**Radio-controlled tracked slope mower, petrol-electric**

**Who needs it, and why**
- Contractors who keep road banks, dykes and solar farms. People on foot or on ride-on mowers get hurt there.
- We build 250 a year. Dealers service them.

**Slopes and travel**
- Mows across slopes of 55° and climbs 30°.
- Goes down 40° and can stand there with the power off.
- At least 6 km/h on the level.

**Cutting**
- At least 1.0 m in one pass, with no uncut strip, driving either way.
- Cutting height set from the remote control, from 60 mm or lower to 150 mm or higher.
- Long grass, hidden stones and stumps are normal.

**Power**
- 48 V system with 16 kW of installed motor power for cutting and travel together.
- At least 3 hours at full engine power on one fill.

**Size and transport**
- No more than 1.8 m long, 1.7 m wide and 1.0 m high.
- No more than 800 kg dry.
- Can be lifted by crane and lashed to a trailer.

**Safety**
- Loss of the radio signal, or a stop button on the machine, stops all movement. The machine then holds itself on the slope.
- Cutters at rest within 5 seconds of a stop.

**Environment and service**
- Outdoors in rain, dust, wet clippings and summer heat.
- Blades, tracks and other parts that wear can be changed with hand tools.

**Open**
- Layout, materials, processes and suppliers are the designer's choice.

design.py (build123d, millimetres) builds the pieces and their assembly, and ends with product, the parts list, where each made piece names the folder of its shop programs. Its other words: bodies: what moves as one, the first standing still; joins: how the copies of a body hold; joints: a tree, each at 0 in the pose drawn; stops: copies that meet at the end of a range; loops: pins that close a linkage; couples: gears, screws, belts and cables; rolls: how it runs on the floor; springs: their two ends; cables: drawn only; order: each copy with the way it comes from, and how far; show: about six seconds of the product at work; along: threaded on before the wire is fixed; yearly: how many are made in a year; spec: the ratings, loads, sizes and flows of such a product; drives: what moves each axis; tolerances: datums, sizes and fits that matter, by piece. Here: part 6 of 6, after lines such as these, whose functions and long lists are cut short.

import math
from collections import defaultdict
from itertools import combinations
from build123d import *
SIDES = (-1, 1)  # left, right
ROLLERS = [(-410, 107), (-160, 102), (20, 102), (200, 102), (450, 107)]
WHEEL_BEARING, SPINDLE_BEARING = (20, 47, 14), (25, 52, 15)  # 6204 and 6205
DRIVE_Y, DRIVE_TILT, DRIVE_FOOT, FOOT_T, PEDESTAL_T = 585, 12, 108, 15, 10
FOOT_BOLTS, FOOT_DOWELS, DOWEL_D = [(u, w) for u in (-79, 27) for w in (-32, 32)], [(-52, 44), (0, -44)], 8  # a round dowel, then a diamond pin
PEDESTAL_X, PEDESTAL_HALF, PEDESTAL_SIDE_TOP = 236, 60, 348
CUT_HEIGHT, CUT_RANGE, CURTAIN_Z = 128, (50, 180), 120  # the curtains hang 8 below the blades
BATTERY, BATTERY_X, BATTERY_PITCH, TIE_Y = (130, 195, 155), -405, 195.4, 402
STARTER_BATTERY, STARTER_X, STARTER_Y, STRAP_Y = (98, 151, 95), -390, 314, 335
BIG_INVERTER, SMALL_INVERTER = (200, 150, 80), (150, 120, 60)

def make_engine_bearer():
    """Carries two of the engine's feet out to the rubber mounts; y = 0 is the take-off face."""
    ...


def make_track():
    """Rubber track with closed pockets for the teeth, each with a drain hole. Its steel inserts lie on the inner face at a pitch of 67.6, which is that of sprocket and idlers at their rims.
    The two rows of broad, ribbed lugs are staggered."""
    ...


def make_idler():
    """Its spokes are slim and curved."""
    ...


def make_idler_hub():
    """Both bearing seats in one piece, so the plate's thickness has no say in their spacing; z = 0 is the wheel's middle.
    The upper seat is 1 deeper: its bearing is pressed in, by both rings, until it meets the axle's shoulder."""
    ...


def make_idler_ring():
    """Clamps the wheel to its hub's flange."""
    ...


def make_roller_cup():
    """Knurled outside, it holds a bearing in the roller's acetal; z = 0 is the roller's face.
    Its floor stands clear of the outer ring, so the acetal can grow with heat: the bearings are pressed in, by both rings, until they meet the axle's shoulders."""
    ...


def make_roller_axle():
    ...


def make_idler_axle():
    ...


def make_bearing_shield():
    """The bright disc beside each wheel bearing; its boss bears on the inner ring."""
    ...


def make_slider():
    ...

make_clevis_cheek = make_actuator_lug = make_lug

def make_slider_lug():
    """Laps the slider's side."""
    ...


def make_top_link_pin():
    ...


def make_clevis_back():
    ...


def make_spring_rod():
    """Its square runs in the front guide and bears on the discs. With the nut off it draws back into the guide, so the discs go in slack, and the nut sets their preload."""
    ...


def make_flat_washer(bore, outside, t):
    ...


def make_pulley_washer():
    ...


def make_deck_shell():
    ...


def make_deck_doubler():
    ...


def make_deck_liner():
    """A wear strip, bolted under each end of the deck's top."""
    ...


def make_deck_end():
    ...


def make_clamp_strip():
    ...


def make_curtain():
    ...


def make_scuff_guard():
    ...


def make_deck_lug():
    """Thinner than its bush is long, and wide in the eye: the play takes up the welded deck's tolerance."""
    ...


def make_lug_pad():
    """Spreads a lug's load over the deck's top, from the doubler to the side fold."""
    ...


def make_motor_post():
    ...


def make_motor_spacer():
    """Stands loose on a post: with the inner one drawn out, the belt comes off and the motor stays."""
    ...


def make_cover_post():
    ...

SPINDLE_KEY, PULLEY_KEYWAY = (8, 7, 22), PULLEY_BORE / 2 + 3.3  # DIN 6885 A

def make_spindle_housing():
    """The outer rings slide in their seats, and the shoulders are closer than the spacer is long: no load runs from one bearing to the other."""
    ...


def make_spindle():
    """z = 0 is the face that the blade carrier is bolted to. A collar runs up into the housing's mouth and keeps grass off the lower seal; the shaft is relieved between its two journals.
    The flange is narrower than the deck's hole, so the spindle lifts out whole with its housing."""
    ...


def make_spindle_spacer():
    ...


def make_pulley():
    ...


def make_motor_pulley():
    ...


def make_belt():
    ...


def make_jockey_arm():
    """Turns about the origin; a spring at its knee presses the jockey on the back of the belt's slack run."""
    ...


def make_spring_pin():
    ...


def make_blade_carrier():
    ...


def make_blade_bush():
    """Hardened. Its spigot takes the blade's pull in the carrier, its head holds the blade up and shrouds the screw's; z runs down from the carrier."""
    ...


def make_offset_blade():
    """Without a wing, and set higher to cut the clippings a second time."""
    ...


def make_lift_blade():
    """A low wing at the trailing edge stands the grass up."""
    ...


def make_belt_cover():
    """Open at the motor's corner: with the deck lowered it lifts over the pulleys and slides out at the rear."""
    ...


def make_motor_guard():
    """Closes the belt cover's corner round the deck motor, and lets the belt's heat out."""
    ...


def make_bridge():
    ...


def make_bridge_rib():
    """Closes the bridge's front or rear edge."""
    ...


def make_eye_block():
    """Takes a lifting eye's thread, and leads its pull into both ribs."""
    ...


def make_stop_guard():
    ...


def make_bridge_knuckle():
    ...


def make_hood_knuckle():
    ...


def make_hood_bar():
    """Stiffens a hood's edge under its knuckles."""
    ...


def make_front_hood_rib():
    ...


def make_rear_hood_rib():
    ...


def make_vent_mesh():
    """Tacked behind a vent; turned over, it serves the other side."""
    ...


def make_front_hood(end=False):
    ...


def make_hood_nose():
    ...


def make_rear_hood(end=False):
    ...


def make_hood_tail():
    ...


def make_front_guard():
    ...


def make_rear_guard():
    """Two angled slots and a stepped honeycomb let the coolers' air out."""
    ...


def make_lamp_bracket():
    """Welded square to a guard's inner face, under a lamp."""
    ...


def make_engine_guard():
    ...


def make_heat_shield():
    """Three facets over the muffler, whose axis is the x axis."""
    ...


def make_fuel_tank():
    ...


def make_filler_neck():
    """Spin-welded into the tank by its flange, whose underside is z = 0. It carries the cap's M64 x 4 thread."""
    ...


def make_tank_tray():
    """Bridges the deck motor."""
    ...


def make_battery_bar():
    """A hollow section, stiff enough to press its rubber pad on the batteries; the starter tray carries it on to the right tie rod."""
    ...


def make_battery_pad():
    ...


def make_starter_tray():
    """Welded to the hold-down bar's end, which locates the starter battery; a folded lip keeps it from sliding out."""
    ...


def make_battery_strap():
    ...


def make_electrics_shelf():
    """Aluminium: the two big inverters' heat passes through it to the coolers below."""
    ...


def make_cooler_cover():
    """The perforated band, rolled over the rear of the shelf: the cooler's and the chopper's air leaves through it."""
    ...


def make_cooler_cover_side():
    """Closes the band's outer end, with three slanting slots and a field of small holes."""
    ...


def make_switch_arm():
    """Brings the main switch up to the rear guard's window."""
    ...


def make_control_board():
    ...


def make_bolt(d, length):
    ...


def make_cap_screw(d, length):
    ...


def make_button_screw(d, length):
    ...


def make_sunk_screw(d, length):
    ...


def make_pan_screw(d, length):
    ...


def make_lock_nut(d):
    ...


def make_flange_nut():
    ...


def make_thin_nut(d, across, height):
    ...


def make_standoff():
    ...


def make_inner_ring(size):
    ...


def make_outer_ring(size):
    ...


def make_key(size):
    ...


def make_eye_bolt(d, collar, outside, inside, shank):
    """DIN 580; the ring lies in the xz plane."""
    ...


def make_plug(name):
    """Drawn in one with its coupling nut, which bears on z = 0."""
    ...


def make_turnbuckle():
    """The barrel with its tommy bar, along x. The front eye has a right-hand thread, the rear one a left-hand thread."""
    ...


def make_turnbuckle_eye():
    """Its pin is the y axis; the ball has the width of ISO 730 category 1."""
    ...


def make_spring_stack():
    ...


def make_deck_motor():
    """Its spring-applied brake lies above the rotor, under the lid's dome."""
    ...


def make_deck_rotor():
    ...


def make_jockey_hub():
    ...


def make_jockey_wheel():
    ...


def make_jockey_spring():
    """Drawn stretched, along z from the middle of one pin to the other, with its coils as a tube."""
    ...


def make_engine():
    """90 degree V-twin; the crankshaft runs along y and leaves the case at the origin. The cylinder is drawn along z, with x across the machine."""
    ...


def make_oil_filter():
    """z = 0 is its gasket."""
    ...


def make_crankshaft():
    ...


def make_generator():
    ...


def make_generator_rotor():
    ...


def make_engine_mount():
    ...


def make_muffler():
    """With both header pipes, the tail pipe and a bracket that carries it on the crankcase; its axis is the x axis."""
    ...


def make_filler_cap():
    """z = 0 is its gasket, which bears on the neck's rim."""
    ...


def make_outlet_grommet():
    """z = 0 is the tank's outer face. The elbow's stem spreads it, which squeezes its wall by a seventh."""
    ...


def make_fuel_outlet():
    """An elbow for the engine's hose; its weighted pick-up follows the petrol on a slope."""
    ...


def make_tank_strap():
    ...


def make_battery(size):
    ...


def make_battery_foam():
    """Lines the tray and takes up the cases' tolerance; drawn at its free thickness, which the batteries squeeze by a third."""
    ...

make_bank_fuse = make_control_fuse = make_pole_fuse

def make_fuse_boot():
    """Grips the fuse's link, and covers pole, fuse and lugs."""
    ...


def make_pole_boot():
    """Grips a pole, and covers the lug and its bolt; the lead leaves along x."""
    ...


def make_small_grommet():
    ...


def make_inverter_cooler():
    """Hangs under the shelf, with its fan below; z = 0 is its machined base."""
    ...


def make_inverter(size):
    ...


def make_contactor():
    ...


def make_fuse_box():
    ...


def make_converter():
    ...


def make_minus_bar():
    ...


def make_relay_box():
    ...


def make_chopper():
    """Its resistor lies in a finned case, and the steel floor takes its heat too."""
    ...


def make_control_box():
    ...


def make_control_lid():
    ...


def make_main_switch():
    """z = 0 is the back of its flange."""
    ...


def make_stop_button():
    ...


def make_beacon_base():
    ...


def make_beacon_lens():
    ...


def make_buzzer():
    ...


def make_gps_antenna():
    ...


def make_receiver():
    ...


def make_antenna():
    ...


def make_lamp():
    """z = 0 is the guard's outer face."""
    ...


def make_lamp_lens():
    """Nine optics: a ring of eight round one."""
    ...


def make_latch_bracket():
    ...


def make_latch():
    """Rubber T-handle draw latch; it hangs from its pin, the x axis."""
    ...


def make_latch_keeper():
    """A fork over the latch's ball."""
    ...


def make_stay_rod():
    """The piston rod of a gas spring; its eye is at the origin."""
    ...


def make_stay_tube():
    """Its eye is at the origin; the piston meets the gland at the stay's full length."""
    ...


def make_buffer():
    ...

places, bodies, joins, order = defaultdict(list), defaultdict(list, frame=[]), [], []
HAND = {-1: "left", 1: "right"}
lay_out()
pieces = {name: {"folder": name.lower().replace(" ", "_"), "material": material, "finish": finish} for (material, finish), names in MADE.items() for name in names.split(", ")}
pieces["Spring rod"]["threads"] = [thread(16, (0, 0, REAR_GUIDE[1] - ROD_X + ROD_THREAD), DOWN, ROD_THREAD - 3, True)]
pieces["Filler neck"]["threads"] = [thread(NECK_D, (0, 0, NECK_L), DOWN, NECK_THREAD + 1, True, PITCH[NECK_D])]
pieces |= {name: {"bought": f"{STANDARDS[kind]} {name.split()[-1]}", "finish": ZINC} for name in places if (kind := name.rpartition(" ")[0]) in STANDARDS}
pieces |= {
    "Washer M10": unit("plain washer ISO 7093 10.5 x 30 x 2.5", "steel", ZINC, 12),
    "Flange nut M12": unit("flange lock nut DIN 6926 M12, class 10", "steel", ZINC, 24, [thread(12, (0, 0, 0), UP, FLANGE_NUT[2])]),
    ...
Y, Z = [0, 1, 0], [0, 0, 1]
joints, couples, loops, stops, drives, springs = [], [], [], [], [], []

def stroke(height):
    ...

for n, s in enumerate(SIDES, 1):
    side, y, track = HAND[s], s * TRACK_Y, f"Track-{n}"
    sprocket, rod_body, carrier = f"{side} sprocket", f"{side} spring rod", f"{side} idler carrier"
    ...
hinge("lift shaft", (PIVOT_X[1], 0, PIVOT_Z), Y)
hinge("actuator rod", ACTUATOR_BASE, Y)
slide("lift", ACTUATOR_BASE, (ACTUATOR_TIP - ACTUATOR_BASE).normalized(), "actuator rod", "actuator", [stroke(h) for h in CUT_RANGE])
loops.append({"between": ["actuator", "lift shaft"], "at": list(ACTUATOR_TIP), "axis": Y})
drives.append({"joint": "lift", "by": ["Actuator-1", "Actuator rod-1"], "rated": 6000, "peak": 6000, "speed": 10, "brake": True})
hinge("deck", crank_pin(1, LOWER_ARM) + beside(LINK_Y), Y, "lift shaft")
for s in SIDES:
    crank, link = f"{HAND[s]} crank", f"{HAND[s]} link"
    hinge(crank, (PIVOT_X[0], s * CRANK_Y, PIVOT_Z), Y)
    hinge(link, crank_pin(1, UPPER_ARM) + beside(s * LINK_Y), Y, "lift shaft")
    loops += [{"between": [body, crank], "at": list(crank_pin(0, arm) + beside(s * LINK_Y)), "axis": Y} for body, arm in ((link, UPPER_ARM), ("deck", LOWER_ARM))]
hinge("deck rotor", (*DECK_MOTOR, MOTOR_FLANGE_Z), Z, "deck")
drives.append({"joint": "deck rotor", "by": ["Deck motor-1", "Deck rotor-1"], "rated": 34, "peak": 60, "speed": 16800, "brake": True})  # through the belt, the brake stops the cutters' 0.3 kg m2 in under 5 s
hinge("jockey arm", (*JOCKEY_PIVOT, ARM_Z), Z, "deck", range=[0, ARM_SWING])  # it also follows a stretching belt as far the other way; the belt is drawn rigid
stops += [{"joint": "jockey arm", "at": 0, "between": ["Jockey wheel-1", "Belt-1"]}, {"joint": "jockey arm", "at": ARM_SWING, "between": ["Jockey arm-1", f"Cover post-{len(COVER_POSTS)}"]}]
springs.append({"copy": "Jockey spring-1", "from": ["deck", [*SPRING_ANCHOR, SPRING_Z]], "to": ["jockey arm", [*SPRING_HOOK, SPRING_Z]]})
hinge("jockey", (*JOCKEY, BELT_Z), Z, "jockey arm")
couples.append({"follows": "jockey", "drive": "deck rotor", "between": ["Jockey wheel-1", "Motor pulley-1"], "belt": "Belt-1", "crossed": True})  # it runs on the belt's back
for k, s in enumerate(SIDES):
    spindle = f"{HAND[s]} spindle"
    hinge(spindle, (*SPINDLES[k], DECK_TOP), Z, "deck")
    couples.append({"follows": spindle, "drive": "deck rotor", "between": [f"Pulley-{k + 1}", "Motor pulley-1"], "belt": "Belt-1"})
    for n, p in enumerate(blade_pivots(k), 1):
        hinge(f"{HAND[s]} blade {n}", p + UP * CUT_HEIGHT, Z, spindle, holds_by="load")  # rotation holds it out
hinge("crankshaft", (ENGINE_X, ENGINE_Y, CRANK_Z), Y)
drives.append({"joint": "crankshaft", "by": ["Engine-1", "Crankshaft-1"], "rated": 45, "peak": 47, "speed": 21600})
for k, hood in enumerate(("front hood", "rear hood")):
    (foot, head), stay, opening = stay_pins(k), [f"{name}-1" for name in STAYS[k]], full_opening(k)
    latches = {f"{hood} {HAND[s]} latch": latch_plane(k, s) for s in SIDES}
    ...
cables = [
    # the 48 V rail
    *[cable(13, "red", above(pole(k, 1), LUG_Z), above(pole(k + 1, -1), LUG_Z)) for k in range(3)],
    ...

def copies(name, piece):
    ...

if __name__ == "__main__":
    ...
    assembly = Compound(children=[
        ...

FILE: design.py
        *copies("Roller cup", make_roller_cup()),  # Roller cup
        *copies("Roller axle", make_roller_axle()),  # Roller axle
        *copies("Wheel bearing inner ring", make_inner_ring(WHEEL_BEARING)),  # Wheel bearing inner ring
        *copies("Wheel bearing outer ring", make_outer_ring(WHEEL_BEARING)),  # Wheel bearing outer ring
        *copies("Bearing shield", make_bearing_shield()),  # Bearing shield
        *copies("Cap screw M10x25", make_cap_screw(10, 25)),  # Cap screw M10x25
        *copies("Idler hub", make_idler_hub()),  # Idler hub
        *copies("Idler", make_idler()),  # Idler
        *copies("Idler ring", make_idler_ring()),  # Idler ring
        *copies("Bolt M8x45", make_bolt(8, 45)),  # Bolt M8x45
        *copies("Idler axle", make_idler_axle()),  # Idler axle
        *copies("Sunk screw M10x25", make_sunk_screw(10, 25)),  # Sunk screw M10x25
        *copies("Slider", make_slider()),  # Slider
        *copies("Slider lug", make_slider_lug()),  # Slider lug
        *copies("Clevis back", make_clevis_back()),  # Clevis back
        *copies("Spring rod", make_spring_rod()),  # Spring rod
        *copies("Clevis cheek", make_clevis_cheek()),  # Clevis cheek
        *copies("Spring stack", make_spring_stack()),  # Spring stack
        *copies("Washer M16", make_flat_washer(17, 30, 3)),  # Washer M16
        *copies("Turnbuckle", make_turnbuckle()),  # Turnbuckle
        *copies("Turnbuckle eye", make_turnbuckle_eye()),  # Turnbuckle eye
        *copies("Left-hand turnbuckle eye", make_turnbuckle_eye()),  # Left-hand turnbuckle eye
        *copies("Top link pin", make_top_link_pin()),  # Top link pin
        *copies("Bolt M16x100", make_bolt(16, 100)),  # Bolt M16x100
        *copies("Stay tube", make_stay_tube()),  # Stay tube
        *copies("Stay rod", make_stay_rod()),  # Stay rod
        *copies("Bolt M8x35", make_bolt(8, 35)),  # Bolt M8x35
        *copies("Engine", make_engine()),  # Engine
        *copies("Oil filter", make_oil_filter()),  # Oil filter
        *copies("Crankshaft", make_crankshaft()),  # Crankshaft
        *copies("Generator", make_generator()),  # Generator
        *copies("Generator rotor", make_generator_rotor()),  # Generator rotor
        *copies("Cap screw M8x30", make_cap_screw(8, 30)),  # Cap screw M8x30
        *copies("Engine bearer", make_engine_bearer()),  # Engine bearer
        *copies("Engine mount", make_engine_mount()),  # Engine mount
        *copies("Bolt M8x20", make_bolt(8, 20)),  # Bolt M8x20
        *copies("Phase plug", make_plug("Phase plug")),  # Phase plug
        *copies("Sunk screw M8x16", make_sunk_screw(8, 16)),  # Sunk screw M8x16
        *copies("Engine guard", make_engine_guard()),  # Engine guard
        *copies("Lock nut M6", make_lock_nut(6)),  # Lock nut M6
        *copies("Button screw M6x20", make_button_screw(6, 20)),  # Button screw M6x20
        *copies("Muffler", make_muffler()),  # Muffler
        *copies("Cap screw M8x20", make_cap_screw(8, 20)),  # Cap screw M8x20
        *copies("Heat shield", make_heat_shield()),  # Heat shield
        *copies("Bolt M6x12", make_bolt(6, 12)),  # Bolt M6x12
        *copies("Tank tray", make_tank_tray()),  # Tank tray
        *copies("Button screw M6x10", make_button_screw(6, 10)),  # Button screw M6x10
        *copies("Battery foam", make_battery_foam()),  # Battery foam
        *copies("Battery", make_battery(BATTERY)),  # Battery
        *copies("Battery bar", make_battery_bar()),  # Battery bar
        *copies("Starter tray", make_starter_tray()),  # Starter tray
        *copies("Battery pad", make_battery_pad()),  # Battery pad
        *copies("Starter battery", make_battery(STARTER_BATTERY)),  # Starter battery
        *copies("Battery strap", make_battery_strap()),  # Battery strap
        *copies("Button screw M5x8", make_button_screw(5, 8)),  # Button screw M5x8
        *copies("Bank fuse", make_bank_fuse()),  # Bank fuse
        *copies("Fuse boot", make_fuse_boot()),  # Fuse boot
        *copies("Control fuse", make_control_fuse()),  # Control fuse
        *copies("Pole boot", make_pole_boot()),  # Pole boot
        *copies("Brake chopper", make_chopper()),  # Brake chopper
        *copies("Track inverter", make_inverter(SMALL_INVERTER)),  # Track inverter
        *copies("Cap screw M6x16", make_cap_screw(6, 16)),  # Cap screw M6x16
        *copies("Electrics shelf", make_electrics_shelf()),  # Electrics shelf
        *copies("Cooler cover", make_cooler_cover()),  # Cooler cover
        *copies("Cooler cover side", make_cooler_cover_side()),  # Cooler cover side
        *copies("Standoff", make_standoff()),  # Standoff
        *copies("Bolt M8x16", make_bolt(8, 16)),  # Bolt M8x16
        *copies("Small grommet", make_small_grommet()),  # Small grommet
        *copies("Deck inverter", make_inverter(BIG_INVERTER)),  # Deck inverter
        *copies("Inverter cooler", make_inverter_cooler()),  # Inverter cooler
        *copies("Cap screw M6x25", make_cap_screw(6, 25)),  # Cap screw M6x25
        *copies("Generator inverter", make_inverter(BIG_INVERTER)),  # Generator inverter
        *copies("Contactor", make_contactor()),  # Contactor
        *copies("Fuse box", make_fuse_box()),  # Fuse box
        *copies("Converter", make_converter()),  # Converter
        *copies("Minus bar", make_minus_bar()),  # Minus bar
        *copies("Relay box", make_relay_box()),  # Relay box
        *copies("Control box", make_control_box()),  # Control box
        *copies("Angle plug", make_plug("Angle plug")),  # Angle plug
        *copies("Control board", make_control_board()),  # Control board
        *copies("Pan screw M3x6", make_pan_screw(3, 6)),  # Pan screw M3x6
        *copies("Control lid", make_control_lid()),  # Control lid
        *copies("Pan screw M4x12", make_pan_screw(4, 12)),  # Pan screw M4x12
        *copies("Switch arm", make_switch_arm()),  # Switch arm
        *copies("Main switch", make_main_switch()),  # Main switch
        *copies("Button screw M5x16", make_button_screw(5, 16)),  # Button screw M5x16
        *copies("Lock nut M5", make_lock_nut(5)),  # Lock nut M5
        *copies("Deck shell", make_deck_shell()),  # Deck shell
        *copies("Deck doubler", make_deck_doubler()),  # Deck doubler
        *copies("Deck end", make_deck_end()),  # Deck end
        *copies("Lug pad", make_lug_pad()),  # Lug pad
        *copies("Deck lug", make_deck_lug()),  # Deck lug
        *copies("Motor post", make_motor_post()),  # Motor post
        *copies("Cover post", make_cover_post()),  # Cover post
        *copies("Spring pin", make_spring_pin()),  # Spring pin
        *copies("Deck liner", make_deck_liner()),  # Deck liner
        *copies("Button screw M8x20", make_button_screw(8, 20)),  # Button screw M8x20
        *copies("Scuff guard", make_scuff_guard()),  # Scuff guard
        *copies("Button screw M8x10", make_button_screw(8, 10)),  # Button screw M8x10
        *copies("Curtain", make_curtain()),  # Curtain
        *copies("Clamp strip", make_clamp_strip()),  # Clamp strip
        *copies("Button screw M8x25", make_button_screw(8, 25)),  # Button screw M8x25
        *copies("Spindle housing", make_spindle_housing()),  # Spindle housing
        *copies("Spindle", make_spindle()),  # Spindle
        *copies("Spindle bearing inner ring", make_inner_ring(SPINDLE_BEARING)),  # Spindle bearing inner ring
        *copies("Spindle bearing outer ring", make_outer_ring(SPINDLE_BEARING)),  # Spindle bearing outer ring
        *copies("Spindle spacer", make_spindle_spacer()),  # Spindle spacer
        *copies("Spindle key", make_key(SPINDLE_KEY)),  # Spindle key
        *copies("Pulley", make_pulley()),  # Pulley
        *copies("Pulley washer", make_pulley_washer()),  # Pulley washer
        *copies("Blade carrier", make_blade_carrier()),  # Blade carrier
        *copies("Lift blade", make_lift_blade()),  # Lift blade
        *copies("Blade bush", make_blade_bush()),  # Blade bush
        *copies("Offset blade", make_offset_blade()),  # Offset blade
        *copies("Sunk screw M12x45", make_sunk_screw(12, 45)),  # Sunk screw M12x45
        *copies("Flange nut M12", make_flange_nut()),  # Flange nut M12
        *copies("Jockey arm", make_jockey_arm()),  # Jockey arm
        *copies("Jockey hub", make_jockey_hub()),  # Jockey hub
        *copies("Jockey wheel", make_jockey_wheel()),  # Jockey wheel
        *copies("Deck motor", make_deck_motor()),  # Deck motor
        *copies("Deck rotor", make_deck_rotor()),  # Deck rotor
        *copies("Motor pulley", make_motor_pulley()),  # Motor pulley
        *copies("Motor spacer", make_motor_spacer()),  # Motor spacer
        *copies("Bolt M10x45", make_bolt(10, 45)),  # Bolt M10x45
        *copies("Belt", make_belt()),  # Belt
        *copies("Jockey spring", make_jockey_spring()),  # Jockey spring
        *copies("Motor guard", make_motor_guard()),  # Motor guard
        *copies("Button screw M8x16", make_button_screw(8, 16)),  # Button screw M8x16
        *copies("Belt cover", make_belt_cover()),  # Belt cover
        *copies("Rear stay tube", make_stay_tube()),  # Rear stay tube
        *copies("Rear stay rod", make_stay_rod()),  # Rear stay rod
        *copies("Bridge", make_bridge()),  # Bridge
        *copies("Eye block", make_eye_block()),  # Eye block
        *copies("Bridge rib", make_bridge_rib()),  # Bridge rib
        *copies("Bridge knuckle", make_bridge_knuckle()),  # Bridge knuckle
        *copies("Lifting eye", make_eye_bolt(16, 35, 63, 35, 27)),  # Lifting eye
        *copies("Beacon base", make_beacon_base()),  # Beacon base
        *copies("Beacon lens", make_beacon_lens()),  # Beacon lens
        *copies("Buzzer", make_buzzer()),  # Buzzer
        *copies("GPS antenna", make_gps_antenna()),  # GPS antenna
        *copies("Thin nut M12", make_thin_nut(12, 18, 6)),  # Thin nut M12
        *copies("Stop guard", make_stop_guard()),  # Stop guard
        *copies("Stop button", make_stop_button()),  # Stop button
        *copies("Lock ring", make_thin_nut(22, 27, 6)),  # Lock ring
        *copies("Receiver", make_receiver()),  # Receiver
        *copies("Button screw M6x12", make_button_screw(6, 12)),  # Button screw M6x12
        *copies("Antenna", make_antenna()),  # Antenna
        *copies("Lashing eye", make_eye_bolt(12, 30, 54, 30, 20.5)),  # Lashing eye
        *copies("Track", make_track()),  # Track
        *copies("Fuel tank", make_fuel_tank()),  # Fuel tank
        *copies("Filler neck", make_filler_neck()),  # Filler neck
        *copies("Filler cap", make_filler_cap()),  # Filler cap
        *copies("Outlet grommet", make_outlet_grommet()),  # Outlet grommet
        *copies("Fuel outlet", make_fuel_outlet()),  # Fuel outlet
        *copies("Tank strap", make_tank_strap()),  # Tank strap
        *copies("Front guard", make_front_guard()),  # Front guard
        *copies("Lamp bracket", make_lamp_bracket()),  # Lamp bracket
        *copies("Lamp", make_lamp()),  # Lamp
        *copies("Lamp lens", make_lamp_lens()),  # Lamp lens
        *copies("Latch keeper", make_latch_keeper()),  # Latch keeper
        *copies("Button screw M5x12", make_button_screw(5, 12)),  # Button screw M5x12
        *copies("Buffer", make_buffer()),  # Buffer
        *copies("Rear guard", make_rear_guard()),  # Rear guard
        *copies("Front hood", make_front_hood()),  # Front hood
        *copies("Hood nose", make_hood_nose()),  # Hood nose
        *copies("Vent mesh", make_vent_mesh()),  # Vent mesh
        *copies("Hood bar", make_hood_bar()),  # Hood bar
        *copies("Front hood rib", make_front_hood_rib()),  # Front hood rib
        *copies("Hood knuckle", make_hood_knuckle()),  # Hood knuckle
        *copies("Latch bracket", make_latch_bracket()),  # Latch bracket
        *copies("Latch", make_latch()),  # Latch
        *copies("Cap screw M6x60", make_cap_screw(6, 60)),  # Cap screw M6x60
        *copies("Rear hood", make_rear_hood()),  # Rear hood
        *copies("Hood tail", make_hood_tail()),  # Hood tail
        *copies("Rear hood rib", make_rear_hood_rib()),  # Rear hood rib
    ])

product = {
    "name": "Radio-controlled tracked slope mower",
    "yearly": 250,
    "pieces": pieces,
    "bodies": dict(bodies),
    "joins": joins,
    "joints": joints,
    "stops": stops,
    "loops": loops,
    "couples": couples,
    "springs": springs,
    "drives": drives,
    "rolls": {"along": [-1, 0, 0], "wheels": [[f"{HAND[s]} roller 3", f"Roller-{len(ROLLERS) * n + 3}"] for n, s in enumerate(SIDES)], "driven_by": "left roller 3"},  # the sprockets drive the tracks, and the rollers run on these
    "tolerances": {"Pedestal": {"general": "ISO 2768-mK", "datums": [[0, 0, PEDESTAL_T], [*FOOT_DOWELS[0], PEDESTAL_T / 2], [0, PEDESTAL_HALF, PEDESTAL_T / 2]],  # both pin holes are reamed through the bushes of one jig
                                "features": [{"at": [*FOOT_DOWELS[1], PEDESTAL_T / 2], "size": "H7", "position": 0.1}]}},
    "cables": cables,
    "order": order,
    "show": [
        {"move": {"lift": stroke(CUT_RANGE[1]), "crankshaft": 720}, "seconds": 1},
        {"move": {"lift": stroke(CUT_RANGE[0]), "deck rotor": 720, "crankshaft": 1440}, "seconds": 1.5},
        {"move": {"left sprocket": -360, "right sprocket": -360, "deck rotor": 2880, "crankshaft": 3600}, "seconds": 2.5, "steady": True},
        {"move": {"lift": 0, "left sprocket": 0, "right sprocket": 0, "deck rotor": 4320, "crankshaft": 5040}, "seconds": 2},
    ],
    "spec": {"size": [1600, 1500, 890], "grams": 677000, "volts": 48, "watts": 16000,
             "loads": [{"joint": "left sprocket", "newton_metres": 660}, {"on": "Lifting eye-1", "newtons": 3700, "way": Z}]},
}
